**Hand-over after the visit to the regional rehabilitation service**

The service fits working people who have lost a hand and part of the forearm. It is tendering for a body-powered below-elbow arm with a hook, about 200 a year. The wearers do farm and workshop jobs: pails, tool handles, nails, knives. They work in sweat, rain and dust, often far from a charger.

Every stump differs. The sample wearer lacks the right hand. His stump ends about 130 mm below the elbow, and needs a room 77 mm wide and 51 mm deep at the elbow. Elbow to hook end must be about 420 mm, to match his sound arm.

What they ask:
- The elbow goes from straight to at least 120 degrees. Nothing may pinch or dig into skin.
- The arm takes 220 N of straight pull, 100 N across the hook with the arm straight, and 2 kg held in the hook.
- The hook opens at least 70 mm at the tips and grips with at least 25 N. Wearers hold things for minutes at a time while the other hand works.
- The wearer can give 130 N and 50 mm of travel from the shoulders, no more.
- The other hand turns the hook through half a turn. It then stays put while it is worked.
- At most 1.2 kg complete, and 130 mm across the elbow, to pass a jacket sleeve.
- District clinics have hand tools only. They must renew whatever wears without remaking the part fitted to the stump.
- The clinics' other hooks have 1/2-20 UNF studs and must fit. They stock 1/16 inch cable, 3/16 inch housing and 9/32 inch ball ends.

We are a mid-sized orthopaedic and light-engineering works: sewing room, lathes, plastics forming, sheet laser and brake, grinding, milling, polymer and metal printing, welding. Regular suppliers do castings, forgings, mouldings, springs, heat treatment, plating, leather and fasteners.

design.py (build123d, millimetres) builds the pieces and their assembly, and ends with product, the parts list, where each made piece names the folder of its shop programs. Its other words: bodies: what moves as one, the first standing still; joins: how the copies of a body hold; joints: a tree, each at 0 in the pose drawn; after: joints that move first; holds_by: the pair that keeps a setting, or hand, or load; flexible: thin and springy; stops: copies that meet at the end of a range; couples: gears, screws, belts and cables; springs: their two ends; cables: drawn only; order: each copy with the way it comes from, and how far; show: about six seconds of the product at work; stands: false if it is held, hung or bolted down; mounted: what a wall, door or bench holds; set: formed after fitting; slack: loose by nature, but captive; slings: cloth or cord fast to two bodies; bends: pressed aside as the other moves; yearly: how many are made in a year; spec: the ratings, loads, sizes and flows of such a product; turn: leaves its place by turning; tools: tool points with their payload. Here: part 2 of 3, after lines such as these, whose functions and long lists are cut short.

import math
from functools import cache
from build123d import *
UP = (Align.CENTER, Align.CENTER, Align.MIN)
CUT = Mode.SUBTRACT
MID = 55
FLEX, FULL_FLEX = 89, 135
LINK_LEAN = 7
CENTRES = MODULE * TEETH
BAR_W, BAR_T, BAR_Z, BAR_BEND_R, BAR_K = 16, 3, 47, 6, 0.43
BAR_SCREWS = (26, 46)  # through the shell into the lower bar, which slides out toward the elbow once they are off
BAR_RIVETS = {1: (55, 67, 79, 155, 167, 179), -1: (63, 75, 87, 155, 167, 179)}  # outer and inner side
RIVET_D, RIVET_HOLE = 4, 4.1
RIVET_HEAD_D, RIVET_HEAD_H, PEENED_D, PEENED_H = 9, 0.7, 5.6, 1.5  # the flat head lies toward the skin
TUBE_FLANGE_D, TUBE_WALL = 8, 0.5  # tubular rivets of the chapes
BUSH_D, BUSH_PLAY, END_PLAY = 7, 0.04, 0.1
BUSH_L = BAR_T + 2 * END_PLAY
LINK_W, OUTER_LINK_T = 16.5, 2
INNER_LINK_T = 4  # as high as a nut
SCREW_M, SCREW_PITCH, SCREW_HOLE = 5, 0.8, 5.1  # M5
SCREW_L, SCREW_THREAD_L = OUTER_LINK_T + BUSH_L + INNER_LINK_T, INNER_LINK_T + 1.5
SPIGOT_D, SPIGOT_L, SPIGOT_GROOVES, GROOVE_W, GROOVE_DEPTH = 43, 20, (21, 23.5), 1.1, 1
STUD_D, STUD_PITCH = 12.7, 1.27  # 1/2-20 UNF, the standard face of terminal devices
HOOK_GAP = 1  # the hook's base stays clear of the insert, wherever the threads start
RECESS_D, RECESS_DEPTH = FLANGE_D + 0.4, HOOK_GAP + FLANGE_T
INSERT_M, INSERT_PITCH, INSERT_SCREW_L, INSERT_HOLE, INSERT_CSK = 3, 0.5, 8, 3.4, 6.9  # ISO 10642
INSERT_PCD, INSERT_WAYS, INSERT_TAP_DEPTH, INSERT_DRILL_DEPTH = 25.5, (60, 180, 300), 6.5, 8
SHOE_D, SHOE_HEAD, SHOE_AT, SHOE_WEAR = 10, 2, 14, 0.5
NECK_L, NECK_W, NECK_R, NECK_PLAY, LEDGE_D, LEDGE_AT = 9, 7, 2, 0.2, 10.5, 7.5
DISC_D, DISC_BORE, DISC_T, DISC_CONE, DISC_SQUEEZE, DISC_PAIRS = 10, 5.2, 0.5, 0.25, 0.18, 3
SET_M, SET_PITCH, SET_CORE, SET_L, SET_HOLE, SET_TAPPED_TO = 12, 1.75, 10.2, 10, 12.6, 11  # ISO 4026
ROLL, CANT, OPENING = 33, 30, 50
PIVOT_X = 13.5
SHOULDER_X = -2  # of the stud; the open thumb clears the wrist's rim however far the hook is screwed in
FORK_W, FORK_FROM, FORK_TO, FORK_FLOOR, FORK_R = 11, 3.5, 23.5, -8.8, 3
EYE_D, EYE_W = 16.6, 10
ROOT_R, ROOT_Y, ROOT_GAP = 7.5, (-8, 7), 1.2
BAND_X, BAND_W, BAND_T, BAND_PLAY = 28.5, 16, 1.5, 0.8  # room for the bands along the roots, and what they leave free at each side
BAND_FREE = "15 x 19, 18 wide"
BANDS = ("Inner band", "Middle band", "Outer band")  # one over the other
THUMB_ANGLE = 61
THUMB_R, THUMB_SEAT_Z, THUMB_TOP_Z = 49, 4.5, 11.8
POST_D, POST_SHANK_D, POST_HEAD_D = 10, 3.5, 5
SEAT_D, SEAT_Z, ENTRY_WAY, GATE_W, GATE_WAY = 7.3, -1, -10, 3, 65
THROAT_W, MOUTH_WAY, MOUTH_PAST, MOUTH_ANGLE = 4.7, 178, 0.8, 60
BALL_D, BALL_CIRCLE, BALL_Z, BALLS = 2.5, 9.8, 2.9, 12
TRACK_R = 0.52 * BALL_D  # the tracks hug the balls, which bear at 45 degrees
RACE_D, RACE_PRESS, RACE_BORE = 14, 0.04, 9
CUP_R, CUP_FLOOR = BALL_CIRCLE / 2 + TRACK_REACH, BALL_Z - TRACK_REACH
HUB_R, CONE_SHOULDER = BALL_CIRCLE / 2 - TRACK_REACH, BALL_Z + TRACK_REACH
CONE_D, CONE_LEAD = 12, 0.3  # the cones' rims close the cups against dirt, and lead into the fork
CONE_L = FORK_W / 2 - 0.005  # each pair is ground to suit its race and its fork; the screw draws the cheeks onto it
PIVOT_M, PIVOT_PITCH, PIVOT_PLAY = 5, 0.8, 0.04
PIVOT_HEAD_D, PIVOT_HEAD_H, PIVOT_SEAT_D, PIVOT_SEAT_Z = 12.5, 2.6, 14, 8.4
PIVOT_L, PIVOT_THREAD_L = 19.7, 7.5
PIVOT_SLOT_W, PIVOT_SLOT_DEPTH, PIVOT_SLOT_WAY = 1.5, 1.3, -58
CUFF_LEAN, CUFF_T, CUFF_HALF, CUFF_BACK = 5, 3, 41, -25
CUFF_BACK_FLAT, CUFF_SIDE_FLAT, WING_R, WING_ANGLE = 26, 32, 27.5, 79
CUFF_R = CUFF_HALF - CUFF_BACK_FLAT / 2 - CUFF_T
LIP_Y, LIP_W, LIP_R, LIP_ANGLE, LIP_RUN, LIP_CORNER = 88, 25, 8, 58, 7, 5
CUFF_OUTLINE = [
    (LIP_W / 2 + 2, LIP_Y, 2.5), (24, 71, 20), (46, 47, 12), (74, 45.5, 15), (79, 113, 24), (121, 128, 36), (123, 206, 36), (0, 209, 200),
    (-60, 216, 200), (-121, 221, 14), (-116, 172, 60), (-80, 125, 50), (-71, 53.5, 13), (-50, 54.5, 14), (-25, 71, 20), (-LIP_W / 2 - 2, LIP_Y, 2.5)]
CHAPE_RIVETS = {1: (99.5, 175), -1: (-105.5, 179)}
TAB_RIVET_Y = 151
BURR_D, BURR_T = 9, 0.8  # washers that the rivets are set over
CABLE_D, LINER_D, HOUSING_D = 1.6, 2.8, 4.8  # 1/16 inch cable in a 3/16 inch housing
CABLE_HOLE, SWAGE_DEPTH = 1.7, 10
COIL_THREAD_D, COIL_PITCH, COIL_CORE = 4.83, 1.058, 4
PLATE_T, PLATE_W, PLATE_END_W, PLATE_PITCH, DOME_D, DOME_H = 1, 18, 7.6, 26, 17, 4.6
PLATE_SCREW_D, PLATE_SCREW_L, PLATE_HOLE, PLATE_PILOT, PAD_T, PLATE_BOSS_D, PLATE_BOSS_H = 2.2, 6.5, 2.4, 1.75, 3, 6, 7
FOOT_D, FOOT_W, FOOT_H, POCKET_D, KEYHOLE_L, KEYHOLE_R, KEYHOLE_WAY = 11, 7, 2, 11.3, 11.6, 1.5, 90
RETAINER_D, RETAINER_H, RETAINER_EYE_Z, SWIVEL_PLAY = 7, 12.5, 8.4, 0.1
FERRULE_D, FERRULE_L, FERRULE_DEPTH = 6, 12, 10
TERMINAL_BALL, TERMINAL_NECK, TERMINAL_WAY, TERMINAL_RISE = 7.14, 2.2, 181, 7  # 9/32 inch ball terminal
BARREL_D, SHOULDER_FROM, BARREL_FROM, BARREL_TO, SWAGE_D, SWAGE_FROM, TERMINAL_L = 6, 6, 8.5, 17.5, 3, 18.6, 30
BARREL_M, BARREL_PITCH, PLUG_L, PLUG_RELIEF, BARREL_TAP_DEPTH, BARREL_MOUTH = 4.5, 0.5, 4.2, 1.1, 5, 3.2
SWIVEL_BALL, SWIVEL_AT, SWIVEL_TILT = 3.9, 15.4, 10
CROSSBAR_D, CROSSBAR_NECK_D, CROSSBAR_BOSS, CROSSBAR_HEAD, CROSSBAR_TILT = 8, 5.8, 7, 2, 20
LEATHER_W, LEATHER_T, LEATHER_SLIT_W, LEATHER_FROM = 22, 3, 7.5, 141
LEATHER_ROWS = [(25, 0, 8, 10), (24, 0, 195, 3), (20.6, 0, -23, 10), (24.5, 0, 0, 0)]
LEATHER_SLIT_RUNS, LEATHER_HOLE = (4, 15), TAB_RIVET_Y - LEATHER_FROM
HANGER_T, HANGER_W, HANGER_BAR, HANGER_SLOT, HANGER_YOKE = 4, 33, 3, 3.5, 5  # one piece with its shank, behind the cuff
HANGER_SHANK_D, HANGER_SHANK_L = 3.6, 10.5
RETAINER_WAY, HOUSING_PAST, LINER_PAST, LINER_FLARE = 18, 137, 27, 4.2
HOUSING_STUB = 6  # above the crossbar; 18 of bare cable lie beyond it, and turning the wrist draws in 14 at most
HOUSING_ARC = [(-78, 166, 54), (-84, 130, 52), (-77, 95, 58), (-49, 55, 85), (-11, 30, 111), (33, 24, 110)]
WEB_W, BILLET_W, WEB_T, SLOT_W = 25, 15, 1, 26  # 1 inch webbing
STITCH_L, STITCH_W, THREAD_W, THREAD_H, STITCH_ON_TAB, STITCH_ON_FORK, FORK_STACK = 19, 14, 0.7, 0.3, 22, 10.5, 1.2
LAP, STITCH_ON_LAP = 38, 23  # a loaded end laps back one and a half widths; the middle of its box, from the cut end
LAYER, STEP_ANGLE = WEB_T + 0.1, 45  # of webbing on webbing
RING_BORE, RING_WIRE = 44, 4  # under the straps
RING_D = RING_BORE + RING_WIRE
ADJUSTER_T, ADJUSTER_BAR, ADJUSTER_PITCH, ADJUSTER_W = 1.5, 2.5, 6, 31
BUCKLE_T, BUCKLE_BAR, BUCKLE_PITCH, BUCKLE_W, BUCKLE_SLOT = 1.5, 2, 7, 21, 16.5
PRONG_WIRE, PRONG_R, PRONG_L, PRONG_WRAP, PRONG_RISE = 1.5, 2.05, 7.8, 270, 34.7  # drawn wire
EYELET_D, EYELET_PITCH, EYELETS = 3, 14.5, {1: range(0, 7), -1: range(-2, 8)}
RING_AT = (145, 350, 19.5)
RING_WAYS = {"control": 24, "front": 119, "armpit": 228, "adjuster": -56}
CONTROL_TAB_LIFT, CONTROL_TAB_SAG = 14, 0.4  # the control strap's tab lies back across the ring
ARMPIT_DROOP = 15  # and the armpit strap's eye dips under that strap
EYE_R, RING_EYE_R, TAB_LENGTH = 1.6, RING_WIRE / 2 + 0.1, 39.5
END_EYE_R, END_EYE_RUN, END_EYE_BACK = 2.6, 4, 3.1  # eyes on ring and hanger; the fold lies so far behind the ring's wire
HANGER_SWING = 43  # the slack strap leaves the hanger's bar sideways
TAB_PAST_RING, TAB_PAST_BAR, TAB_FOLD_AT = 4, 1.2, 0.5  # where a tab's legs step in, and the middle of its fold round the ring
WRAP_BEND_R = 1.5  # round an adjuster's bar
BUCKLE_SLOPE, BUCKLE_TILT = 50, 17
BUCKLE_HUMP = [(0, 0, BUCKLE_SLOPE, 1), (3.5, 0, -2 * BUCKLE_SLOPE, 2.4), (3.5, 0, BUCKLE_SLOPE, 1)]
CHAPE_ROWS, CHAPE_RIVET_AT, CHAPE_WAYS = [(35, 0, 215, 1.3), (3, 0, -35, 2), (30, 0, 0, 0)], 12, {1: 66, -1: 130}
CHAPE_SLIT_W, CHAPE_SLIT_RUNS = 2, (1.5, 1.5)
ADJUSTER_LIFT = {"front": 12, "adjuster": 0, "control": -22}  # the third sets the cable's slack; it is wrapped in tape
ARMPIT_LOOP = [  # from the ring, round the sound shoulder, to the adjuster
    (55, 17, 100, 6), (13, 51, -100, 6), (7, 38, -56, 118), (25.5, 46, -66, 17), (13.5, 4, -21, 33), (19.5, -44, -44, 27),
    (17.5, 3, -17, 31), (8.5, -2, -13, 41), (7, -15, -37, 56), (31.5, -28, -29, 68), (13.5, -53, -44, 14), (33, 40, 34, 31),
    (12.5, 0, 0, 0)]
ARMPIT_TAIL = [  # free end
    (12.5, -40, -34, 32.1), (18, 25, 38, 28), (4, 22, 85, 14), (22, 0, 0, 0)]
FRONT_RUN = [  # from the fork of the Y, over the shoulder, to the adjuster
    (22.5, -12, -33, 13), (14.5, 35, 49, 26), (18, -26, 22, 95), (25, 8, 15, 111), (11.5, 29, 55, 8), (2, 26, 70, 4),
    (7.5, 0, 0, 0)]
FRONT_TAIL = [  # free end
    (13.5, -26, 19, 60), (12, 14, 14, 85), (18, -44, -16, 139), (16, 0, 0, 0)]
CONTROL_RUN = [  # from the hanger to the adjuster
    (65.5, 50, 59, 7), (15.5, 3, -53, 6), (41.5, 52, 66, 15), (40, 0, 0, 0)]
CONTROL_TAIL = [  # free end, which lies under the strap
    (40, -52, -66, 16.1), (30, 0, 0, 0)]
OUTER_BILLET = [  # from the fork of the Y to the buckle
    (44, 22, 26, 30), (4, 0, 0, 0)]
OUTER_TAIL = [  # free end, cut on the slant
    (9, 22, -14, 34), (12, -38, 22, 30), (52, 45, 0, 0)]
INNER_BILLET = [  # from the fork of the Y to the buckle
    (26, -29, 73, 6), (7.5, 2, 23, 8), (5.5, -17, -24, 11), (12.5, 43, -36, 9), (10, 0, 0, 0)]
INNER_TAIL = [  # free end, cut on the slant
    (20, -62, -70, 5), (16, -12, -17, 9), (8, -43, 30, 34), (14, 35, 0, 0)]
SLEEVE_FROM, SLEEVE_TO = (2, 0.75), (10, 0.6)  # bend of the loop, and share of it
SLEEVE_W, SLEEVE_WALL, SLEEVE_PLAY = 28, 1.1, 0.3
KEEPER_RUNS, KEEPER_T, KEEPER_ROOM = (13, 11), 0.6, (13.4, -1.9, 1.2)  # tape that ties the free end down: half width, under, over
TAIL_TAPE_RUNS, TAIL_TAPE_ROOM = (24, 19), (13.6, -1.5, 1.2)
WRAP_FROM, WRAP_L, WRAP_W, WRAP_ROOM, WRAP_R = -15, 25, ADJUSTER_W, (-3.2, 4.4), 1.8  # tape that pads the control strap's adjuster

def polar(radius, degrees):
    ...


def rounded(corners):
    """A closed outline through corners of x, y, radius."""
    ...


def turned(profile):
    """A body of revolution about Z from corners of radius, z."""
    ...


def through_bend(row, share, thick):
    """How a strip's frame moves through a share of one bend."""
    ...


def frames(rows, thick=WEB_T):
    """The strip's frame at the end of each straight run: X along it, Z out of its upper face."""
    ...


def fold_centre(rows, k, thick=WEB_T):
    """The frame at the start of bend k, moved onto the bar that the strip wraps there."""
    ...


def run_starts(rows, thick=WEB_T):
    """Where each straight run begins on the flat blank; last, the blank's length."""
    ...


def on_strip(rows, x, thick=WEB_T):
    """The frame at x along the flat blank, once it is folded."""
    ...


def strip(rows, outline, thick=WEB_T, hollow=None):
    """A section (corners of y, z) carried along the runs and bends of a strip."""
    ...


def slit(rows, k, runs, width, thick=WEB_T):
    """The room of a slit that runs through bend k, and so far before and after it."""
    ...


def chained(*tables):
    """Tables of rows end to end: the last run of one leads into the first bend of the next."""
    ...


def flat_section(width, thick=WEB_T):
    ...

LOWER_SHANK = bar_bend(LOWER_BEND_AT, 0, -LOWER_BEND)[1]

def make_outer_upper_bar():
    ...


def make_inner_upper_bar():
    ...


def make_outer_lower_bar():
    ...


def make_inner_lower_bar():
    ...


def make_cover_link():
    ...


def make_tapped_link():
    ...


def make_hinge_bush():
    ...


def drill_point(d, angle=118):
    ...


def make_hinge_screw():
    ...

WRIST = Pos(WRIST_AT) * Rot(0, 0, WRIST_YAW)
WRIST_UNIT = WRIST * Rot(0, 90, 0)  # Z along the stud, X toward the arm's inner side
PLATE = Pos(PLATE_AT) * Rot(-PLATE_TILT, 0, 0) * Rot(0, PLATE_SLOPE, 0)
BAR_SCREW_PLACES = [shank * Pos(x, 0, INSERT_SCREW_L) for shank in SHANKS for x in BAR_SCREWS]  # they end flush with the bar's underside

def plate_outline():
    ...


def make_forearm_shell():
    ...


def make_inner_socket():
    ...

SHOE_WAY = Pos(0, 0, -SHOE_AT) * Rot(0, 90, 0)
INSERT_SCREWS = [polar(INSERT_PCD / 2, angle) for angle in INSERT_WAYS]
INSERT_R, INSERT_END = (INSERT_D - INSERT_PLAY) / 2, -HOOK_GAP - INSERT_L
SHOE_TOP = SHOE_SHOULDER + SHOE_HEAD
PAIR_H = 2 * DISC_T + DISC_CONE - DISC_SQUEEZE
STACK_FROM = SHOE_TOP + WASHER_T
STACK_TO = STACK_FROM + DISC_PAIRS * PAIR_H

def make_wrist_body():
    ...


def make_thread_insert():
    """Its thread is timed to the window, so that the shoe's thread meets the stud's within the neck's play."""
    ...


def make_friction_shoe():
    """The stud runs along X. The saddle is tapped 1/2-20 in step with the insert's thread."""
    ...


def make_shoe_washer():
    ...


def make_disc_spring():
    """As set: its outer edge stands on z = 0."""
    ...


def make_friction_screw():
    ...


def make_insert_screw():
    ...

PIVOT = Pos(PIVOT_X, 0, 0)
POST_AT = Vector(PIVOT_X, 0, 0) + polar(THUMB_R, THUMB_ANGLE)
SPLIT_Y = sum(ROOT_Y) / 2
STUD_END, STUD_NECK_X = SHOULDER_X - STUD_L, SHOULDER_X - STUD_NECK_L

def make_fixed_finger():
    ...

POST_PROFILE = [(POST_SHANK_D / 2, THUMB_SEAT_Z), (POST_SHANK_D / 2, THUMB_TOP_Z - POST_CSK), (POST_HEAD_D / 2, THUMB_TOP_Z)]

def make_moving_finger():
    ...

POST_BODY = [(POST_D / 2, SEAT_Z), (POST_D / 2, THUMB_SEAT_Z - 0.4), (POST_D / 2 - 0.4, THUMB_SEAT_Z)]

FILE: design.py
MOUTH_SLOPE = math.tan(math.radians(MOUTH_ANGLE / 2))
MOUTH_APEX = (THROAT_W / MOUTH_SLOPE - math.sqrt(SEAT_D ** 2 - THROAT_W ** 2)) / 2  # behind the seat's centre


def from_seat(angle):
    """A plane through the seat's centre that faces this way; its X runs round the post."""
    return Plane((0, 0, SEAT_Z), x_dir=polar(1, angle + 90), z_dir=polar(1, angle))


def thumb_post(shank):
    with BuildPart() as post:
        with BuildSketch(Plane.XZ):
            with BuildLine():
                RadiusArc((0, SEAT_Z - POST_D / 2), POST_BODY[0], -POST_D / 2)
                Polyline(*POST_BODY, *shank, (0, shank[-1][1]), (0, SEAT_Z - POST_D / 2))
            make_face()
        revolve(axis=Axis.Z)
        # the cup, and the ball's way into it
        with BuildSketch(Plane.XY.rotated((0, 0, ENTRY_WAY)).offset(SEAT_Z)):
            with BuildLine():
                RadiusArc((-SEAT_D / 2, 0), (0, SEAT_D / 2), SEAT_D / 2)
                Polyline((0, SEAT_D / 2), (POST_D, SEAT_D / 2), (POST_D, 0), (-SEAT_D / 2, 0))
            make_face()
        revolve(axis=Axis((0, 0, SEAT_Z), polar(1, ENTRY_WAY)), mode=CUT)
        # the slot, which flares from its lips outward and runs on into the gate
        with BuildSketch(from_seat(MOUTH_WAY).offset(POST_D / 2 + 1)):
            with Locations((MOUTH_PAST - POST_D / 2, 0)):
                SlotCenterToCenter(POST_D, 2 * (POST_D / 2 + 1 + MOUTH_APEX) * MOUTH_SLOPE)
        extrude(amount=-POST_D / 2 - 1, taper=MOUTH_ANGLE / 2, mode=CUT)
        with BuildSketch(from_seat(MOUTH_WAY - 90)):
            Rectangle(2 * POST_D, GATE_W)
        extrude(amount=POST_D, mode=CUT)
    return post.part


def make_thumb_post():
    return thumb_post(POST_PROFILE)


def with_tracks(profile, corners):
    """A turned ring with a ball track in each of these corners."""
    with BuildPart() as ring:
        with BuildSketch(Plane.XZ) as section:
            Polygon(*profile, align=None)
            fillet([section.vertices().sort_by_distance(corner)[0] for corner in corners], TRACK_R)
        revolve(axis=Axis.Z)
    return ring.part


def make_ball_race():
    outer, half = (RACE_D + RACE_PRESS) / 2, EYE_W / 2
    upper = [(RACE_BORE / 2, CUP_FLOOR), (CUP_R, CUP_FLOOR), (CUP_R, half), (outer - 0.3, half), (outer, half - 0.3)]
    return with_tracks(upper + [(r, -z) for r, z in reversed(upper)], [(CUP_R, CUP_FLOOR), (CUP_R, -CUP_FLOOR)])


CONE_RIM = [(CONE_D / 2, CONE_L - CONE_LEAD), (CONE_D / 2 - CONE_LEAD, CONE_L)]


def make_ball_cone():
    corner = (HUB_R, CONE_SHOULDER)
    return with_tracks([(PIVOT_M / 2, 0), (HUB_R, 0), corner, (CONE_D / 2, CONE_SHOULDER), *CONE_RIM, (PIVOT_M / 2, CONE_L)], [corner])


PIVOT_R = (PIVOT_M - PIVOT_PLAY) / 2
PIVOT_HEAD = [(PIVOT_HEAD_D / 2 - 0.6, PIVOT_HEAD_H), (PIVOT_HEAD_D / 2, PIVOT_HEAD_H - 0.6)]
PIVOT_SHANK = [(PIVOT_R - 0.5, -PIVOT_L), (PIVOT_R, 0.5 - PIVOT_L), (PIVOT_R, 0), (PIVOT_HEAD_D / 2, 0)]


def make_pivot_screw():
    with BuildPart() as screw:
        add(turned([(0, PIVOT_HEAD_H), *PIVOT_HEAD, *PIVOT_SHANK[::-1], (0, -PIVOT_L)]))
        with Locations((0, 0, PIVOT_HEAD_H)):
            Box(2 * PIVOT_HEAD_D, PIVOT_SLOT_W, 2 * PIVOT_SLOT_DEPTH, mode=CUT)
    return screw.part


def make_ball():
    with BuildPart() as ball:
        Sphere(BALL_D / 2)
    return ball.part


def band(layer):
    """A latex band as it lies stretched on the roots; each one further out is stretched narrower."""
    inside, narrower = ROOT_R + layer * BAND_T, BAND_PLAY + layer * 0.4
    with BuildPart() as part:
        with BuildSketch(Plane.XY.offset(narrower)):
            SlotCenterToCenter(ROOT_Y[1] - ROOT_Y[0], 2 * (inside + BAND_T))
            SlotCenterToCenter(ROOT_Y[1] - ROOT_Y[0], 2 * inside, mode=CUT)
        extrude(amount=BAND_W - 2 * narrower)
    return part.part


def make_inner_band():
    return band(0)


def make_middle_band():
    return band(1)


def make_outer_band():
    return band(2)


# Cuff

CUFF_ROWS = [(CUFF_BACK_FLAT / 2, 0, 90, CUFF_R), (CUFF_SIDE_FLAT, 0, WING_ANGLE, WING_R), (1, 0, 0, 0)]


def on_cuff(way_round, y):
    """A frame on the cuff's outside: Y along the arm, Z outward."""
    half = Plane((CUFF_BACK, 0, 0), x_dir=(0, 0, 1), z_dir=(1, 0, 0)).location
    place = half * on_strip(CUFF_ROWS, abs(way_round), CUFF_T) * Rot(180, 0, 0)
    return Pos(0, y, 0) * (place if way_round >= 0 else Rot(180, 0, 0) * place * Rot(0, 0, 180))


def cuff_holes():
    """Rivet holes on the blank: way round, y."""
    holes = [(0, TAB_RIVET_Y), *CHAPE_RIVETS.values()]
    side_starts = run_starts(CUFF_ROWS, CUFF_T)[1] - (CUFF_BACK + CUFF_R + CUFF_T)
    for side, rivets in BAR_RIVETS.items():
        holes += [(side * (side_starts + at.X), at.Y) for at in (polar(x, 90 - CUFF_LEAN) for x in rivets)]
    return holes


def cuff_section(y):
    """The cuff's wall across the arm."""
    starts = run_starts(CUFF_ROWS, CUFF_T)
    half = [CUFF_ROWS[0][0], starts[1], starts[1] + CUFF_SIDE_FLAT, starts[2]]
    ends = [-x for x in half[::-1]] + half

    def point(way_round, depth):
        return (on_cuff(way_round, y) * Pos(0, 0, depth)).position

    edges = [Edge.make_line(point(x, 0), point(x, -CUFF_T)) for x in (ends[0], ends[-1])]
    for depth in (0, -CUFF_T):
        for k, (a, b) in enumerate(zip(ends, ends[1:])):
            first, middle, last = (point(x, depth) for x in (a, (a + b) / 2, b))
            edges.append(Edge.make_line(first, last) if k % 2 else Edge.make_three_point_arc(first, middle, last))
    return Face(Wire(edges))


def lip_end(start):
    """The lip's flat, round-cornered end, from start along X."""
    half, end = LIP_W / 2, start + LIP_RUN
    return Face(rounded([(start, -half, 0), (end, -half, LIP_CORNER), (end, half, LIP_CORNER), (start, half, 0)]))


def make_cuff():
    wall = extrude(cuff_section(40), 200, dir=(0, 1, 0))
    # the trim line stands square to the sheet all round
    trim = []
    for edge in rounded(CUFF_OUTLINE).edges():
        spots = edge.positions([k / 12 for k in range(13)])
        rails = [Edge.make_spline([(on_cuff(p.X, p.Y) * Pos(0, 0, depth)).position for p in spots], parameters=list(range(13)))
                 for depth in (1, -CUFF_T - 1)]
        trim.append(Face.make_surface_from_curves(*rails))
    root, bend = on_cuff(0, LIP_Y) * Rot(0, 0, -90) * Pos(0, 0, -CUFF_T), (0, 0, LIP_ANGLE, LIP_R)
    lip = root * strip([bend], flat_section(LIP_W, CUFF_T), CUFF_T)
    with BuildPart() as cuff:
        add(min(wall.solid().split(Shell(trim), Keep.ALL), key=lambda solid: solid.bounding_box().size.Y))
        # a lip that keeps the edge from digging into the triceps; it is bent on the flat of the back only
        add(lip)
        extrude(root * through_bend(bend, 1, CUFF_T) * lip_end(0), CUFF_T)
        with Locations([on_cuff(*hole) for hole in cuff_holes()]):
            Cylinder(RIVET_HOLE / 2, 4 * CUFF_T, mode=CUT)
    return cuff.part


def make_rivet_burr():
    with BuildPart() as burr:
        Cylinder(BURR_D / 2, BURR_T, align=UP)
        Hole(RIVET_HOLE / 2)
    return burr.part


def rivet(grip):
    """A solid rivet as set: peened over at z = 0, with its flat head beyond the grip."""
    r, head = RIVET_D / 2, RIVET_HEAD_D / 2
    with BuildPart() as part:
        with BuildSketch(Plane.XZ):
            with BuildLine():
                Polyline((PEENED_D / 2, 0), (r, 0), (r, -grip), (head, -grip), (head, -grip - 0.2), (head - 1.5, -grip - RIVET_HEAD_H),
                         (0, -grip - RIVET_HEAD_H), (0, PEENED_H))
                TangentArc((0, PEENED_H), (PEENED_D / 2, 0), tangent=(1, 0))
            make_face()
        revolve(axis=Axis.Z)
    return part.part


def make_chape_rivet():
    """A tubular rivet as set: rolled over at z = 0, with its flange toward the skin."""
    r, bore, flange, low = RIVET_D / 2, RIVET_D / 2 - TUBE_WALL, TUBE_FLANGE_D / 2, -CHAPE_GRIP - TUBE_WALL
    return turned([(bore, TUBE_WALL), (r, 2 * TUBE_WALL), (PEENED_D / 2, TUBE_WALL), (PEENED_D / 2, 0), (r, 0), (r, -CHAPE_GRIP), (flange, -CHAPE_GRIP),
                   (flange - TUBE_WALL, low), (r, low), (bore, -CHAPE_GRIP)])


# Cable fittings

DOME_PROFILE = [(DOME_D / 2 - 2, DOME_H), (DOME_D / 2 - 0.6, DOME_H - 0.6), (DOME_D / 2, DOME_H - 1.5), (DOME_D / 2, PLATE_T)]
POCKET_DEPTH, KEYHOLE_W = FOOT_H + SWIVEL_PLAY, FOOT_W + SWIVEL_PLAY


def make_base_plate():
    outline, dome = plate_outline(), turned([(0, DOME_H), *DOME_PROFILE, (0, PLATE_T)])
    with BuildPart() as plate:
        extrude(outline, PLATE_T)
        add(dome)
        Cylinder(POCKET_D / 2, POCKET_DEPTH, align=UP, mode=CUT)
        with BuildSketch():
            RectangleRounded(KEYHOLE_L, KEYHOLE_W, KEYHOLE_R, rotation=KEYHOLE_WAY)
        extrude(amount=DOME_H, mode=CUT)
        with GridLocations(PLATE_PITCH, 0, 2, 1):
            Hole(PLATE_HOLE / 2)
    return plate.part


def make_plate_screw():
    r, head = PLATE_SCREW_D / 2, 0.95 * PLATE_SCREW_D
    with BuildPart() as screw:
        add(turned([(0, 1.8), (head - 0.7, 1.8), (head, 1.1), (head, 0), (r, 0), (r, 1.8 - PLATE_SCREW_L), (0.2, -PLATE_SCREW_L), (0, -PLATE_SCREW_L)]))
        with Locations([Pos(0, 0, 1.8) * Rot(0, 0, angle) for angle in (0, 90)]):
            Box(PLATE_SCREW_D, 0.5, 2, mode=CUT)
    return screw.part


RETAINER_R = (RETAINER_D - SWIVEL_PLAY) / 2
RETAINER_PROFILE = [(RETAINER_R - 0.8, RETAINER_H), (RETAINER_R, RETAINER_H - 0.8), (RETAINER_R, FOOT_H), (FOOT_D / 2 - 0.3, FOOT_H),
                    (FOOT_D / 2, FOOT_H - 0.3), (FOOT_D / 2, 0)]


def make_retainer():
    body = turned([(0, RETAINER_H), *RETAINER_PROFILE, (0, 0)])
    with BuildPart() as retainer:
        add(body)
        Box(2 * FOOT_D, FOOT_W, 2 * RETAINER_H, mode=Mode.INTERSECT)
        with Locations(Pos(0, 0, RETAINER_EYE_Z) * Rot(0, 90, 0)):
            Cylinder(COIL_THREAD_D / 2, FOOT_D, mode=CUT)
    return retainer.part


FERRULE_NOSE = [(FERRULE_D / 2 - 0.3, FERRULE_L), (FERRULE_D / 2, FERRULE_L - 0.3)]


def make_ferrule():
    return turned([(HOUSING_D / 2, 0), (FERRULE_D / 2, 0), *FERRULE_NOSE[::-1],
                   (LINER_D / 2, FERRULE_L), (LINER_D / 2, FERRULE_DEPTH + drill_point(HOUSING_D - LINER_D)), (HOUSING_D / 2, FERRULE_DEPTH)])


PLUG_END, BARREL_CORE = BARREL_FROM + PLUG_L, BARREL_M - BARREL_PITCH
PLUG_PROFILE = [(BARREL_M / 2 - 0.4, PLUG_END), (BARREL_M / 2, PLUG_END - 0.4), (BARREL_M / 2, BARREL_FROM + PLUG_RELIEF),
                (BARREL_CORE / 2 - 0.15, BARREL_FROM + PLUG_RELIEF), (BARREL_CORE / 2 - 0.15, BARREL_FROM), (BARREL_D / 2, BARREL_FROM)]
SHOULDER_PROFILE = [(TERMINAL_NECK / 2, SHOULDER_FROM), (BARREL_D / 2, SHOULDER_FROM + (BARREL_D - TERMINAL_NECK) / 2)]


def make_ball_terminal():
    """Its shoulder is wider than the post's throat, and keeps the ball from backing out."""
    with BuildPart() as terminal:
        add(turned([(0, PLUG_END), *PLUG_PROFILE, *SHOULDER_PROFILE[::-1], (TERMINAL_NECK / 2, 0), (0, 0)]))
        Sphere(TERMINAL_BALL / 2)
    return terminal.part


BARREL_NOSE = [(BARREL_D / 2 - 0.6, BARREL_TO), (BARREL_D / 2, BARREL_TO - 0.6)]
BARREL_SEAT = SWIVEL_AT + math.sqrt(SWIVEL_BALL ** 2 - BARREL_MOUTH ** 2) / 2 + 0.03


def make_swivel_barrel():
    tapped_to = BARREL_FROM + BARREL_TAP_DEPTH
    return turned([(BARREL_D / 2, BARREL_FROM), *BARREL_NOSE[::-1], (BARREL_MOUTH / 2, BARREL_TO), (BARREL_MOUTH / 2, BARREL_SEAT),
                   (BARREL_CORE / 2, BARREL_SEAT - drill_point(BARREL_CORE - BARREL_MOUTH)), (BARREL_CORE / 2, tapped_to),
                   (BARREL_M / 2, tapped_to), (BARREL_M / 2, BARREL_FROM)])


SWAGE_PROFILE = [(SWAGE_D / 2 - 0.2, TERMINAL_L), (SWAGE_D / 2, TERMINAL_L - 0.2), (SWAGE_D / 2, SWAGE_FROM)]


def cable_hole(mouth):
    """Corners of the blind hole that the cable is swaged in."""
    return [(0, mouth - SWAGE_DEPTH - drill_point(CABLE_HOLE)), (CABLE_HOLE / 2, mouth - SWAGE_DEPTH), (CABLE_HOLE / 2, mouth)]


def make_cable_shank():
    with BuildPart() as shank:
        add(turned([*cable_hole(TERMINAL_L), *SWAGE_PROFILE, (TERMINAL_NECK / 2, SWAGE_FROM), (TERMINAL_NECK / 2, SWIVEL_AT), (0, SWIVEL_AT)]))
        with Locations((0, 0, SWIVEL_AT)):
            Sphere(SWIVEL_BALL / 2)
    return shank.part


CROSSBAR_HALF = LEATHER_W / 2 + 0.2 + CROSSBAR_HEAD
CROSSBAR_END = [(CROSSBAR_D / 2 - 0.6, CROSSBAR_HALF), (CROSSBAR_D / 2, CROSSBAR_HALF - 0.6)]


def make_crossbar():
    r, neck, head = CROSSBAR_D / 2, CROSSBAR_NECK_D / 2, CROSSBAR_HALF - CROSSBAR_HEAD
    half = [(r, CROSSBAR_BOSS / 2), (neck, CROSSBAR_BOSS / 2), (neck, head), (r, head), *CROSSBAR_END[::-1], (0, CROSSBAR_HALF)]
    body = turned(half + [(x, -z) for x, z in reversed(half)])
    with BuildPart() as crossbar:
        add(body)
        with Locations(Rot(0, 90, 0)):
            Cylinder(COIL_THREAD_D / 2, 2 * CROSSBAR_D, mode=CUT)
    return crossbar.part


def make_crossbar_tab():
    with BuildPart() as tab:
        add(strip(LEATHER_ROWS, flat_section(LEATHER_W, LEATHER_T), LEATHER_T))
        add(slit(LEATHER_ROWS, 1, LEATHER_SLIT_RUNS, LEATHER_SLIT_W, LEATHER_T), mode=CUT)
        with Locations((LEATHER_HOLE, 0)):
            Hole(RIVET_HOLE / 2)
    return tab.part


HANGER_NOSE = HANGER_BAR / 2 + HANGER_SLOT + HANGER_YOKE
HANGER_L = HANGER_NOSE + HANGER_SHANK_L
HANGER_SHANK = [(HANGER_SHANK_D / 2 - 0.3, HANGER_L), (HANGER_SHANK_D / 2, HANGER_L - 0.3), (HANGER_SHANK_D / 2, HANGER_NOSE)]


def hanger_outline():
    """The bar for the strap, and the yoke that carries the shank."""
    half = [(-HANGER_BAR / 2, HANGER_W / 2, 2), (HANGER_NOSE - 2, HANGER_W / 2, 3), (HANGER_NOSE, HANGER_T, 0)]
    with BuildSketch() as outline:
        add(Face(rounded([(x, -y, r) for x, y, r in half] + half[::-1])))
        with Locations(((HANGER_BAR + HANGER_SLOT) / 2, 0)):
            RectangleRounded(HANGER_SLOT, SLOT_W, 1, mode=CUT)
    return outline.sketch


def make_hanger():
    outline, hole = hanger_outline(), cable_hole(HANGER_L)
    shank = Rot(0, 90, 0) * turned([(0, HANGER_NOSE), (0, HANGER_L), *HANGER_SHANK])
    with BuildPart() as hanger:
        extrude(outline, HANGER_T / 2, both=True)
        add(shank)
        add(Rot(0, 90, 0) * turned([*hole, (0, HANGER_L)]), mode=CUT)
    return hanger.part


# Harness

def adjuster_wrap():
    """Over the fourth bar, under the third, round the second, and back the same way outside itself, so that the pull pinches the free end
    on the fourth bar. Pulled taut it kinks there by 50 degrees, and holds 2.5 times the pull at a friction of 0.25."""
    over = WRAP_BEND_R + LAYER
    double, single, back = (math.degrees(math.asin(rise / ADJUSTER_PITCH))
                            for rise in (over + WEB_T + WRAP_BEND_R, 2 * WRAP_BEND_R + WEB_T, LAYER))
    runs = [polar(ADJUSTER_PITCH, slope).X for slope in (double, single, back)]
    return [(0, 0, -double, over), (runs[0], 0, double + single, WRAP_BEND_R), (runs[1], 0, back - single - 180, WRAP_BEND_R),
            (runs[2], 0, -back - double, over), (runs[0], 0, double, WRAP_BEND_R)]


def dogleg(run, rise, first, second):
    """A run, and two bends of these radii that move the strip by rise toward its upper face."""
    slope, angle = polar(1, STEP_ANGLE), math.copysign(STEP_ANGLE, rise)
    return [(run, 0, angle, first), ((abs(rise) - (first + second + WEB_T) * (1 - slope.X)) / slope.Y, 0, -angle, second)]


def tab_rows():
    """A loop round ring and bar whose ends overlap from the one to the other, so that its box stitch goes through three layers."""
    at_bar, at_ring = (2 * radius + WEB_T - LAYER for radius in (EYE_R, RING_EYE_R))
    tight, wide, to_ring = WEB_T, WEB_T + LAYER, TAB_PAST_RING - TAB_FOLD_AT
    steps = dogleg(TAB_PAST_BAR, -at_bar, tight, wide), dogleg(0, at_ring, wide, RING_EYE_R)
    flat = TAB_LENGTH - TAB_PAST_RING - frames([*steps[0], *steps[1], (0, 0, 0, 0)])[-1].position.X
    outer = [*dogleg(TAB_PAST_BAR, -at_bar, wide, tight), *dogleg(flat, at_ring, tight, RING_EYE_R + LAYER), (to_ring, 0, -180, RING_EYE_R + LAYER / 2)]
    return [*outer, (TAB_LENGTH - TAB_FOLD_AT, 0, -180, EYE_R), *steps[0], *dogleg(flat, at_ring, wide, RING_EYE_R), (to_ring, 0, 0, 0)]


ADJUSTER_WRAP = adjuster_wrap()
END_EYE = [*dogleg(LAP, 2 * END_EYE_R + WEB_T - LAYER, 2, 2), (END_EYE_RUN, 0, -180, END_EYE_R)]  # sewn lap, step and fold
ARMPIT_ROWS = chained(END_EYE, ARMPIT_LOOP, ADJUSTER_WRAP, ARMPIT_TAIL)
FRONT_ROWS = chained(FRONT_RUN, ADJUSTER_WRAP, FRONT_TAIL)
CONTROL_ROWS = chained(END_EYE, CONTROL_RUN, ADJUSTER_WRAP, CONTROL_TAIL)
BILLET_ROWS = {1: chained(OUTER_BILLET, BUCKLE_HUMP, OUTER_TAIL), -1: chained(INNER_BILLET, BUCKLE_HUMP, INNER_TAIL)}
BILLET_HUMP = {1: len(OUTER_BILLET), -1: len(INNER_BILLET)}
TAB_ROWS, TAB_FOLD = tab_rows(), 4


def webbing(rows, width=WEB_W, holes=(), hole_d=EYELET_D):
    with BuildPart() as strap:
        add(strip(rows, flat_section(width)))
        if holes:
            with Locations([on_strip(rows, x) * Pos(0, 0, WEB_T / 2) for x in holes]):
                Cylinder(hole_d / 2, WEB_T + 0.6, mode=CUT)
    return strap.part


def make_armpit_strap():
    return webbing(ARMPIT_ROWS)


def make_front_strap():
    return webbing(FRONT_ROWS)


def make_control_strap():
    return webbing(CONTROL_ROWS)


def make_adjuster_tab():
    return webbing(TAB_ROWS)


def billet_holes(side):
    """The prong stands in the hole on the slope before the buckle's middle bar."""
    rows, k = BILLET_ROWS[side], BILLET_HUMP[side]
    used = run_starts(rows)[k] + rows[k][0] / 2
    return [used + i * EYELET_PITCH for i in EYELETS[side]]


def make_outer_billet():
    return webbing(BILLET_ROWS[1], BILLET_W, billet_holes(1))


def make_inner_billet():
    return webbing(BILLET_ROWS[-1], BILLET_W, billet_holes(-1))


def make_chape():
    with BuildPart() as chape:
        add(strip(CHAPE_ROWS, flat_section(BILLET_W)))
        add(slit(CHAPE_ROWS, 0, CHAPE_SLIT_RUNS, CHAPE_SLIT_W), mode=CUT)
        with Locations((CHAPE_RIVET_AT, 0)):
            Hole(RIVET_HOLE / 2)
    return chape.part


def slotted_plate(bars, bar, pitch, width, slot, thick):
    with BuildPart() as plate:
        with BuildSketch():
            RectangleRounded((bars - 1) * pitch + bar, width, 2.2)
            with GridLocations(pitch, 0, bars - 1, 1):
                RectangleRounded(pitch - bar, slot, 0.8, mode=CUT)
        extrude(amount=thick)
    return plate.part


def make_adjuster():
    return slotted_plate(4, ADJUSTER_BAR, ADJUSTER_PITCH, ADJUSTER_W, SLOT_W, ADJUSTER_T)


def make_buckle_frame():
    return slotted_plate(3, BUCKLE_BAR, BUCKLE_PITCH, BUCKLE_W, BUCKLE_SLOT, BUCKLE_T)


def make_buckle_prong():
    with BuildPart() as prong:
        with BuildLine():
            Line((-PRONG_L, -PRONG_R), (0, -PRONG_R))
            CenterArc((0, 0), PRONG_R, -90, PRONG_WRAP)
        with BuildSketch(Plane.YZ.offset(-PRONG_L)):
            with Locations((-PRONG_R, 0)):
                Circle(PRONG_WIRE / 2)
        sweep()
    return prong.part


def make_back_ring():
    with BuildPart() as ring:
        Torus(RING_D / 2, RING_WIRE / 2)
    return ring.part


def make_armpit_sleeve():
    """Vinyl tube, lying flat on the webbing."""
    (first, start), (last, end) = SLEEVE_FROM, SLEEVE_TO
    (_, skew, angle, radius), (run, last_skew, last_angle, last_radius) = ARMPIT_LOOP[first], ARMPIT_LOOP[last]
    rows = [(0, skew, angle * (1 - start), radius), *ARMPIT_LOOP[first + 1:last], (run, last_skew, last_angle * end, last_radius)]
    half, low, high = SLEEVE_W / 2, -SLEEVE_PLAY - SLEEVE_WALL, WEB_T + SLEEVE_PLAY + SLEEVE_WALL
    outside = [(1.5 - half, low), (half - 1.5, low), (half, WEB_T / 2), (half - 1.5, high), (1.5 - half, high), (-half, WEB_T / 2)]
    with BuildPart() as sleeve:
        add(strip(rows, outside, hollow=box_section(WEB_W / 2 + 0.1, -SLEEVE_PLAY, WEB_T + SLEEVE_PLAY)))
    return sleeve.part


def box_section(half, low, high):
    return [(-half, low), (half, low), (half, high), (-half, high)]


def tape(runs, bend, room):
    """Tape round a strap and its free end, so far before and after one bend."""
    half, low, high = room
    rows = [(runs[0], *bend[1:]), (runs[1], 0, 0, 0)]
    with BuildPart() as part:
        add(strip(rows, box_section(half + KEEPER_T, low - KEEPER_T, high + KEEPER_T), hollow=box_section(*room)))
    return part.part


def make_keeper_tape():
    return tape(KEEPER_RUNS, ARMPIT_LOOP[-2], KEEPER_ROOM)

def make_tail_tape():
    return tape(TAIL_TAPE_RUNS, CONTROL_RUN[-2], TAIL_TAPE_ROOM)


def make_adjuster_tape():
    low, high = WRAP_ROOM
    with BuildPart() as wrap:
        with BuildSketch(Plane.YZ.offset(WRAP_FROM)):
            with Locations((0, (low + high) / 2)):
                RectangleRounded(WRAP_W + 2 * KEEPER_T, high - low + 2 * KEEPER_T, WRAP_R + KEEPER_T)
                RectangleRounded(WRAP_W, high - low, WRAP_R, mode=CUT)
        extrude(amount=WRAP_L)
    return wrap.part


def box_stitch(crossed):
    length, width = STITCH_L - THREAD_W, STITCH_W - THREAD_W
    with BuildPart() as stitch:
        with BuildSketch():
            RectangleRounded(STITCH_L + THREAD_W, STITCH_W + THREAD_W, 2 + THREAD_W)
            RectangleRounded(length, width, 2, mode=CUT)
            for side in (1, -1) if crossed else ():
                Rectangle(math.hypot(length, width) - THREAD_W, THREAD_W, rotation=side * math.degrees(math.atan2(width, length)))
        extrude(amount=THREAD_H)
    return stitch.part


def make_box_stitch():
    return box_stitch(False)


def make_crossed_stitch():
    return box_stitch(True)


# Places

FLIPS = [Location(), Rot(180, 0, 0)]
LINK_WAY = 180 - LINK_LEAN - FLEX / 2
ARM = Pos(0, 0, MID)
UPPER_CENTRE = ARM * Pos(polar(CENTRES, LINK_WAY))
UPPER_ARM = UPPER_CENTRE * Rot(0, 0, 180 - FLEX)
CUFF = UPPER_CENTRE * Rot(0, 0, 90 - FLEX + CUFF_LEAN)
LINK = ARM * Rot(0, 0, LINK_WAY) * Pos(CENTRES / 2, 0, 0)
HOOK = ARM * WRIST * Pos(-SHOULDER_X, 0, 0) * Rot(-ROLL, 0, 0)
RING = Pos(RING_AT)
RING_FOLD = math.sqrt((RING_BORE / 2) ** 2 - (WEB_W / 2) ** 2) + RING_WIRE / 2


def from_ring(name):
    """The frame of the ring's wire in a strap's eye: X along the strap."""
    if name == "control":
        return RING * Rot(0, 0, RING_WAYS[name]) * Pos(RING_D / 2, 0, 0) * Rot(0, 0, 180) * Pos(0, 0, -CONTROL_TAB_SAG) * Rot(0, -CONTROL_TAB_LIFT, 0)
    return RING * Rot(0, 0, RING_WAYS[name]) * Pos(RING_FOLD, 0, 0)


def tab_place(name):
    """The armpit loop's tab lies with its outer end up."""
    fold = from_ring(name) * FLIPS[name == "adjuster"] * Pos(TAB_FOLD_AT, 0, -LAYER / 2)
    return fold * Rot(0, 180, 0) * fold_centre(TAB_ROWS, TAB_FOLD).inverse()


def adjuster_place(name):
    end_bar = from_ring(name) * Pos((FLIPS[name == "adjuster"] * Pos(TAB_LENGTH, 0, RING_EYE_R - EYE_R)).position)
    return end_bar * Rot(0, -ADJUSTER_LIFT[name], 0) * Pos(1.5 * ADJUSTER_PITCH, 0, -ADJUSTER_T / 2) * Rot(0, 0, 180)


def in_adjuster(name, rows, k):
    """The place of a strap whose bend k lies over the adjuster's fourth bar."""
    return adjuster_place(name) * Pos(-1.5 * ADJUSTER_PITCH, 0, ADJUSTER_T / 2) * fold_centre(rows, k).inverse()


def chape_place(side):
    return CUFF * on_cuff(*CHAPE_RIVETS[side]) * Rot(0, 0, CHAPE_WAYS[side]) * Pos(-CHAPE_RIVET_AT, 0, 0)


def buckle_place(side):
    return chape_place(side) * fold_centre(CHAPE_ROWS, 0) * Rot(0, 0, 180) * Rot(0, -BUCKLE_TILT, 0)


CONTROL_WRAP = len(END_EYE) + len(CONTROL_RUN) - 1
CONTROL = in_adjuster("control", CONTROL_ROWS, CONTROL_WRAP)
TAIL_TAPE = CONTROL * frames(CONTROL_ROWS)[CONTROL_WRAP - 1] * Pos(-TAIL_TAPE_RUNS[0], 0, 0)
ARMPIT_EYE = from_ring("armpit") * Pos(RING_D / 2 - RING_FOLD, 0, 0) * Rot(0, ARMPIT_DROOP, 0) * Pos(-END_EYE_BACK, 0, RING_EYE_R - END_EYE_R)
ARMPIT = ARMPIT_EYE * Rot(0, 180, 0) * fold_centre(END_EYE, len(END_EYE) - 1).inverse()
LOOP_FRAMES = [ARMPIT * place for place in frames(ARMPIT_ROWS)[len(END_EYE):]]
SLEEVE = LOOP_FRAMES[SLEEVE_FROM[0]] * through_bend(ARMPIT_LOOP[SLEEVE_FROM[0]], SLEEVE_FROM[1], WEB_T)
KEEPER = LOOP_FRAMES[len(ARMPIT_LOOP) - 2] * Pos(-KEEPER_RUNS[0], 0, 0)
FRONT = in_adjuster("front", FRONT_ROWS, len(FRONT_RUN) - 1)
STITCHES = [from_ring(name) * Pos(STITCH_ON_TAB, 0, 2 * LAYER - RING_EYE_R if name == "adjuster" else RING_EYE_R + WEB_T) for name in ADJUSTER_LIFT]
CROSSED_STITCHES = [FRONT * Pos(STITCH_ON_FORK, 0, -FORK_STACK) * FLIPS[1],
                    *[strap * Pos(STITCH_ON_LAP, 0, -LAYER) * FLIPS[1] for strap in (ARMPIT, CONTROL)]]
BILLETS = {side: buckle_place(side) * Rot(0, -BUCKLE_SLOPE, 0) * fold_centre(BILLET_ROWS[side], BILLET_HUMP[side]).inverse() for side in (1, -1)}
HANGER = CONTROL * fold_centre(CONTROL_ROWS, len(END_EYE) - 1) * Rot(0, HANGER_SWING, 0)
LEATHER = CUFF * on_cuff(0, LEATHER_FROM) * Rot(0, 0, 90)
CROSSBAR = LEATHER * fold_centre(LEATHER_ROWS, 1, LEATHER_T) * Rot(0, LEATHER_ROWS[0][2] + CROSSBAR_TILT, 0) * Rot(90, 0, 0)
BASE_PLATE = ARM * PLATE
RETAINER = BASE_PLATE * Rot(0, 0, RETAINER_WAY)
RETAINER_EYE = RETAINER * Pos(0, 0, RETAINER_EYE_Z) * Rot(0, 90, 0)
FERRULE = RETAINER_EYE * Pos(0, 0, HOUSING_PAST - FERRULE_L)
SEAT = HOOK * Pos(POST_AT) * Pos(0, 0, SEAT_Z)
TERMINAL = SEAT * Rot(0, 0, TERMINAL_WAY) * Rot(0, 90 - TERMINAL_RISE, 0)
UNIT = ARM * WRIST_UNIT
SHOE = UNIT * SHOE_WAY
# three in the wrist, then two in each lower bar
INSERT_SCREW_PLACES = [*[UNIT * Pos(at.X, at.Y, -HOOK_GAP - (INSERT_CSK - 2.24 * INSERT_M) / 2) for at in INSERT_SCREWS],
                       *[ARM * place for place in BAR_SCREW_PLACES]]
PIN = HOOK * PIVOT
BAND_SEAT = HOOK * Plane((BAND_X, SPLIT_Y, 0), (0, 1, 0), (1, 0, 0)).location
PINS = [LINK * flip * Pos(x, 0, BAR_Z - END_PLAY) for flip in FLIPS for x in (-CENTRES / 2, CENTRES / 2)]
DISC_PLACES = [SHOE * Pos(0, 0, STACK_FROM + (pair + 0.5) * PAIR_H) * FLIPS[pair % 2] * Pos(0, 0, k * DISC_T - PAIR_H / 2)
               for pair in range(DISC_PAIRS) for k in (pair % 2, 1 - pair % 2)]
BAR_BURRS = [UPPER_ARM * flip * Pos(x, 0, CUFF_HALF + BAR_T) for flip, side in zip(FLIPS, (1, -1)) for x in BAR_RIVETS[side]]
BALL_PLACES = [PIN * flip * Pos(polar(BALL_CIRCLE / 2, k * 360 / BALLS)) * Pos(0, 0, BALL_Z) for flip in FLIPS[::-1] for k in range(BALLS)]
CHAPE_STACK, LEATHER_STACK = 2 * WEB_T + 0.1, 2 * LEATHER_T + 0.1
BAR_GRIP, CHAPE_GRIP, TAB_GRIP = BURR_T + BAR_T + CUFF_T, BURR_T + CHAPE_STACK + CUFF_T + 0.3, BURR_T + LEATHER_STACK + CUFF_T
BURRS = [*[chape_place(side) * Pos(CHAPE_RIVET_AT, 0, CHAPE_STACK) for side in (1, -1)], LEATHER * Pos(LEATHER_HOLE, 0, LEATHER_STACK), *BAR_BURRS]

if __name__ == "__main__":
    ball, cone, bush, screw, burr = make_ball(), make_ball_cone(), make_hinge_bush(), make_hinge_screw(), make_rivet_burr()
    cover_link, tapped_link, adjuster = make_cover_link(), make_tapped_link(), make_adjuster()
    chape, buckle, prong, tab = make_chape(), make_buckle_frame(), make_buckle_prong(), make_adjuster_tab()
    bar_rivet, chape_rivet, stitch = rivet(BAR_GRIP), make_chape_rivet(), make_box_stitch()
    plate_screw, insert_screw, disc, crossed_stitch = make_plate_screw(), make_insert_screw(), make_disc_spring(), make_crossed_stitch()
    assembly = Compound(children=[
        CUFF * make_cuff(),  # Cuff-1
        UPPER_ARM * Pos(0, 0, BAR_Z) * make_outer_upper_bar(),  # Outer upper bar-1
        UPPER_ARM * Pos(0, 0, -BAR_Z) * make_inner_upper_bar(),  # Inner upper bar-1
        *[place * Pos(0, 0, BURR_T) * bar_rivet for place in BAR_BURRS],  # Bar rivet
        *[LINK * flip * Pos(0, 0, BAR_Z - END_PLAY - INNER_LINK_T) * tapped_link for flip in FLIPS],  # Tapped link
        *[LINK * flip * Pos(0, 0, BAR_Z - END_PLAY + BUSH_L) * cover_link for flip in FLIPS],  # Cover link
        *[place * bush for place in PINS],  # Hinge bush
        *[place * Pos(0, 0, BUSH_L + OUTER_LINK_T) * screw for place in PINS],  # Hinge screw
        ARM * Pos(0, 0, BAR_Z) * make_outer_lower_bar(),  # Outer lower bar-1
        ARM * Pos(0, 0, -BAR_Z) * make_inner_lower_bar(),  # Inner lower bar-1
        ARM * make_inner_socket(),  # Inner socket-1
        ARM * make_forearm_shell(),  # Forearm shell-1
        BASE_PLATE * make_base_plate(),  # Base plate-1
        *[BASE_PLATE * Pos(x, 0, PLATE_T) * plate_screw for x in (-PLATE_PITCH / 2, PLATE_PITCH / 2)],  # Plate screw
        RETAINER * make_retainer(),  # Retainer-1
        UNIT * make_wrist_body(),  # Wrist body-1
        UNIT * make_thread_insert(),  # Thread insert-1
        *[place * insert_screw for place in INSERT_SCREW_PLACES],  # Insert screw
        SHOE * make_friction_shoe(),  # Friction shoe-1
        SHOE * Pos(0, 0, SHOE_TOP) * make_shoe_washer(),  # Shoe washer-1
        *[place * disc for place in DISC_PLACES],  # Disc spring
        SHOE * Pos(0, 0, STACK_TO + SET_L) * make_friction_screw(),  # Friction screw-1
        HOOK * make_fixed_finger(),  # Fixed finger-1
        HOOK * make_moving_finger(),  # Moving finger-1
        PIN * make_ball_race(),  # Ball race-1
        *[PIN * flip * cone for flip in FLIPS[::-1]],  # Ball cone
        *[place * ball for place in BALL_PLACES],  # Ball
        PIN * Pos(0, 0, PIVOT_SEAT_Z) * Rot(0, 0, PIVOT_SLOT_WAY) * make_pivot_screw(),  # Pivot screw-1
        HOOK * Pos(POST_AT) * make_thumb_post(),  # Thumb post-1
        BAND_SEAT * make_inner_band(),  # Inner band-1
        BAND_SEAT * make_middle_band(),  # Middle band-1
        BAND_SEAT * make_outer_band(),  # Outer band-1
        TERMINAL * make_ball_terminal(),  # Ball terminal-1
        TERMINAL * make_swivel_barrel(),  # Swivel barrel-1
        TERMINAL * make_cable_shank(),  # Cable shank-1
        FERRULE * make_ferrule(),  # Ferrule-1
        CROSSBAR * make_crossbar(),  # Crossbar-1
        LEATHER * make_crossbar_tab(),  # Crossbar tab-1
        BURRS[2] * Pos(0, 0, BURR_T) * rivet(TAB_GRIP),  # Tab rivet-1
        HANGER * make_hanger(),  # Hanger-1
        *[chape_place(side) * chape for side in (1, -1)],  # Chape
        *[place * burr for place in BURRS],  # Rivet burr
        *[place * Pos(0, 0, BURR_T) * chape_rivet for place in BURRS[:2]],  # Chape rivet
        *[buckle_place(side) * Pos(0, 0, -BUCKLE_T / 2) * buckle for side in (1, -1)],  # Buckle frame
        *[buckle_place(side) * Rot(0, PRONG_RISE, 0) * Rot(90, 0, 0) * prong for side in (1, -1)],  # Buckle prong
        BILLETS[1] * make_outer_billet(),  # Outer billet-1
        BILLETS[-1] * make_inner_billet(),  # Inner billet-1
        FRONT * make_front_strap(),  # Front strap-1
        *[adjuster_place(name) * adjuster for name in ADJUSTER_LIFT],  # Adjuster
        *[tab_place(name) * tab for name in ADJUSTER_LIFT],  # Adjuster tab
        RING * make_back_ring(),  # Back ring-1
        ARMPIT * make_armpit_strap(),  # Armpit strap-1
        SLEEVE * make_armpit_sleeve(),  # Armpit sleeve-1
        KEEPER * make_keeper_tape(),  # Keeper tape-1
        CONTROL * make_control_strap(),  # Control strap-1
        adjuster_place("control") * make_adjuster_tape(),  # Adjuster tape-1
        TAIL_TAPE * make_tail_tape(),  # Tail tape-1
        *[place * stitch for place in STITCHES],  # Box stitch
        *[place * crossed_stitch for place in CROSSED_STITCHES],  # Crossed stitch
    ])


def spot(place, x=0, y=0, z=0):
    return [round(v, 3) for v in (place * Pos(x, y, z)).position]


def way(place, x=0, y=0, z=0):
    return [round(v, 5) for v in (place * Pos(x, y, z)).position - place.position]


def made(name, material, finish, **more):
    return name, {"folder": name.lower().replace(" ", "_"), "material": material, "finish": finish, **more}


def thread(male, d, pitch, start, end):
    return {"male": male, "d": d, "pitch": pitch, "from": list(start), "to": list(end)}


def coil_thread(radius, z):
    return thread(False, COIL_THREAD_D, COIL_PITCH, (radius, 0, z), (-radius, 0, z))


def copies(name, *numbers):
    return [f"{name}-{n}" for n in numbers]


def put(names, side=None, travel=30, **more):
    return {"put": names if isinstance(names, list) else [names], **({"from": side, "travel": travel} if side else {}), **more}


STEEL, BRIGHT, HARD_ROLLED, WEBBING = "stainless steel 304", "stainless steel 303", "stainless spring steel 301", "#9a8873 plastic"
HARDENED = "stainless steel 420"
COPPER = {"material": "copper", "finish": "copper"}
ABOVE, BELOW, ALONG_HOOK, ALONG_PIN = [0, 0, 1], [0, 0, -1], way(HOOK, x=1), way(HOOK, z=1)
CABLE_PULL, HARNESS_PULL, STRAIGHT_PULL = 86, 130, 220  # newtons: to open the hook, at the thumb and at the hanger; along the arm
DISCS = copies("Disc spring", *range(1, 2 * DISC_PAIRS + 1))
ELBOW_RANGE = [-FLEX / 2, (FULL_FLEX - FLEX) / 2]
CABLE_TRAVEL = round(THUMB_R * (math.cos(math.radians(THUMB_ANGLE)) - math.cos(math.radians(THUMB_ANGLE + OPENING))), 1)
OPENING_TORQUE = round(CABLE_PULL * THUMB_R * math.sin(math.radians(THUMB_ANGLE + OPENING)), -1)
TERMINAL_SWING = 44  # in the thumb, to stay in line with the cable as the hook opens
UNHOOK_AXIS = Vector(way(TERMINAL, z=1)).cross(Vector(way(SEAT, *polar(1, GATE_WAY)))).normalized()
HOUSING = [
    *[["cuff", spot(CROSSBAR, x=x), way(CROSSBAR, x=-1)] for x in (HOUSING_STUB, -CROSSBAR_D)],
    *[[body, list(point), list((Vector(after) - Vector(before)).normalized())] for body, before, point, after in zip(
        (*["cuff"] * 4, "link", "forearm"), [spot(CROSSBAR), *HOUSING_ARC], HOUSING_ARC, [*HOUSING_ARC[1:], spot(RETAINER_EYE)])],
    *[["retainer", spot(RETAINER_EYE, z=z), way(RETAINER_EYE, z=1)] for z in (-RETAINER_D, RETAINER_D)],
    ["forearm", spot(FERRULE, z=FERRULE_DEPTH), way(FERRULE, z=1)]]
LINER_END = [["forearm", spot(FERRULE, z=FERRULE_L + z), way(FERRULE, z=1)] for z in (-2, LINER_PAST - 2.5, LINER_PAST)]

product = {
    "name": "Body-powered below-elbow arm with work hook",
    "yearly": 200,
    "pieces": dict([
        # shell and socket are shaped to each wearer; these are one wearer's
        made("Forearm shell", "PA12", "#5a4846 paint"),
        made("Inner socket", "PA12", "#4a4246 plastic"),
        made("Cuff", "PP", "#e2eaec plastic"),
        *[made(f"{side} upper bar", HARDENED, STEEL) for side in ("Outer", "Inner")],
        *[made(f"{side} lower bar", HARDENED, STEEL, threads=[
            thread(False, INSERT_M, INSERT_PITCH, spot(flip * LOWER_SHANK, x, z=BAR_T), spot(flip * LOWER_SHANK, x)) for x in BAR_SCREWS])
          for side, flip in zip(("Outer", "Inner"), FLIPS)],
        made("Cover link", HARDENED, STEEL),
        made("Tapped link", HARDENED, STEEL,
             threads=[thread(False, SCREW_M, SCREW_PITCH, (x, 0, INNER_LINK_T), (x, 0, 0)) for x in (-CENTRES / 2, CENTRES / 2)]),
        made("Hinge bush", "phosphor bronze", "phosphor bronze"),
        made("Hinge screw", HARDENED, STEEL, threads=[thread(True, SCREW_M, SCREW_PITCH, (0, 0, -SCREW_L), (0, 0, SCREW_THREAD_L - SCREW_L))]),
        made("Wrist body", "aluminium 6061-T6", "aluminium 6061-T6", threads=[
            thread(False, SET_M, SET_PITCH, (SPIGOT_D / 2, 0, -SHOE_AT), (SET_TAPPED_TO, 0, -SHOE_AT)),
            *[thread(False, INSERT_M, INSERT_PITCH, (at.X, at.Y, -RECESS_DEPTH), (at.X, at.Y, -RECESS_DEPTH - INSERT_TAP_DEPTH)) for at in INSERT_SCREWS]]),
        made("Thread insert", "phosphor bronze", "phosphor bronze",
             threads=[thread(False, STUD_D, STUD_PITCH, (0, 0, -HOOK_GAP), (0, 0, INSERT_END))]),
        made("Friction shoe", "PA6", "white plastic", threads=[thread(False, STUD_D, STUD_PITCH, (NECK_L / 2, 0, 0), (-NECK_L / 2, 0, 0))]),
        made("Fixed finger", HARDENED, "chrome", threads=[
            thread(True, STUD_D, STUD_PITCH, (STUD_END, 0, 0), (STUD_NECK_X, 0, 0)),
            thread(False, PIVOT_M, PIVOT_PITCH, (PIVOT_X, 0, -FORK_W / 2), (PIVOT_X, 0, PIVOT_SEAT_Z - PIVOT_L))]),
        made("Moving finger", HARDENED, "chrome"),
        made("Thumb post", HARDENED, STEEL, set=True),
        made("Ball race", HARDENED, STEEL),
        made("Ball cone", HARDENED, STEEL),
        made("Pivot screw", BRIGHT, STEEL, threads=[thread(True, PIVOT_M, PIVOT_PITCH, (0, 0, -PIVOT_L), (0, 0, PIVOT_THREAD_L - PIVOT_L))]),
        made("Base plate", BRIGHT, STEEL),
        # retainer and swivel barrel are plated brass, which doesn't gall on stainless
        made("Retainer", "brass C360", "chrome", threads=[coil_thread(RETAINER_R, RETAINER_EYE_Z)]),
        made("Crossbar", BRIGHT, STEEL, threads=[coil_thread(CROSSBAR_D / 2, 0)]),
        made("Ball terminal", HARDENED, STEEL, threads=[thread(True, BARREL_M, BARREL_PITCH, (0, 0, PLUG_END), (0, 0, BARREL_FROM + PLUG_RELIEF))]),
        made("Swivel barrel", "brass C360", "chrome",
             threads=[thread(False, BARREL_M, BARREL_PITCH, (0, 0, BARREL_FROM), (0, 0, BARREL_FROM + BARREL_TAP_DEPTH))]),
        *[made(name, STEEL, STEEL) for name in ("Ferrule", "Cable shank", "Hanger", "Buckle prong")],
        *[made(name, HARD_ROLLED, STEEL) for name in ("Adjuster", "Buckle frame")],
        made("Crossbar tab", "leather", "#5b382b plastic"),
        *[made(name, "fabric", WEBBING) for name in (  # woven polyester webbing, cut hot
            "Armpit strap", "Front strap", "Control strap", "Adjuster tab", "Outer billet", "Inner billet", "Chape")],
        *[(name, {"bought": f"latex rubber band, {BAND_FREE} when free", "material": "rubber NR", "finish": "#b8954a rubber", "grams": 1.8})
          for name in BANDS],
        ("Armpit sleeve", {"bought": "soft vinyl tube 17 x 19, 350 long", "material": "TPE", "finish": "#b39c6b plastic", "grams": 25}),
        ("Keeper tape", {"bought": "cloth adhesive tape 50 wide", "material": "fabric", "finish": "#c4b787 plastic", "grams": 1}),
        *[(name, {"bought": "vinyl adhesive tape 25 wide", "material": "TPE", "finish": "#85877a plastic", "grams": 2})
          for name in ("Adjuster tape", "Tail tape")],
        *[(name, {"bought": f"bonded polyester thread, Tex 135, {length} long", "material": "fabric", "finish": "#d9d6cc plastic", "grams": 0.1})
          for name, length in (("Box stitch", 600), ("Crossed stitch", 800))],
        ("Ball", {"bought": f"BALL {BALL_D}", "material": HARDENED, "finish": "chrome"}),
        # rivets are peened or rolled over once they are in, and are drawn as set
        ("Bar rivet", {"bought": f"copper flat-head rivet {RIVET_D} x 9, head {RIVET_HEAD_D}", **COPPER, "grams": 1.3, "set": True}),
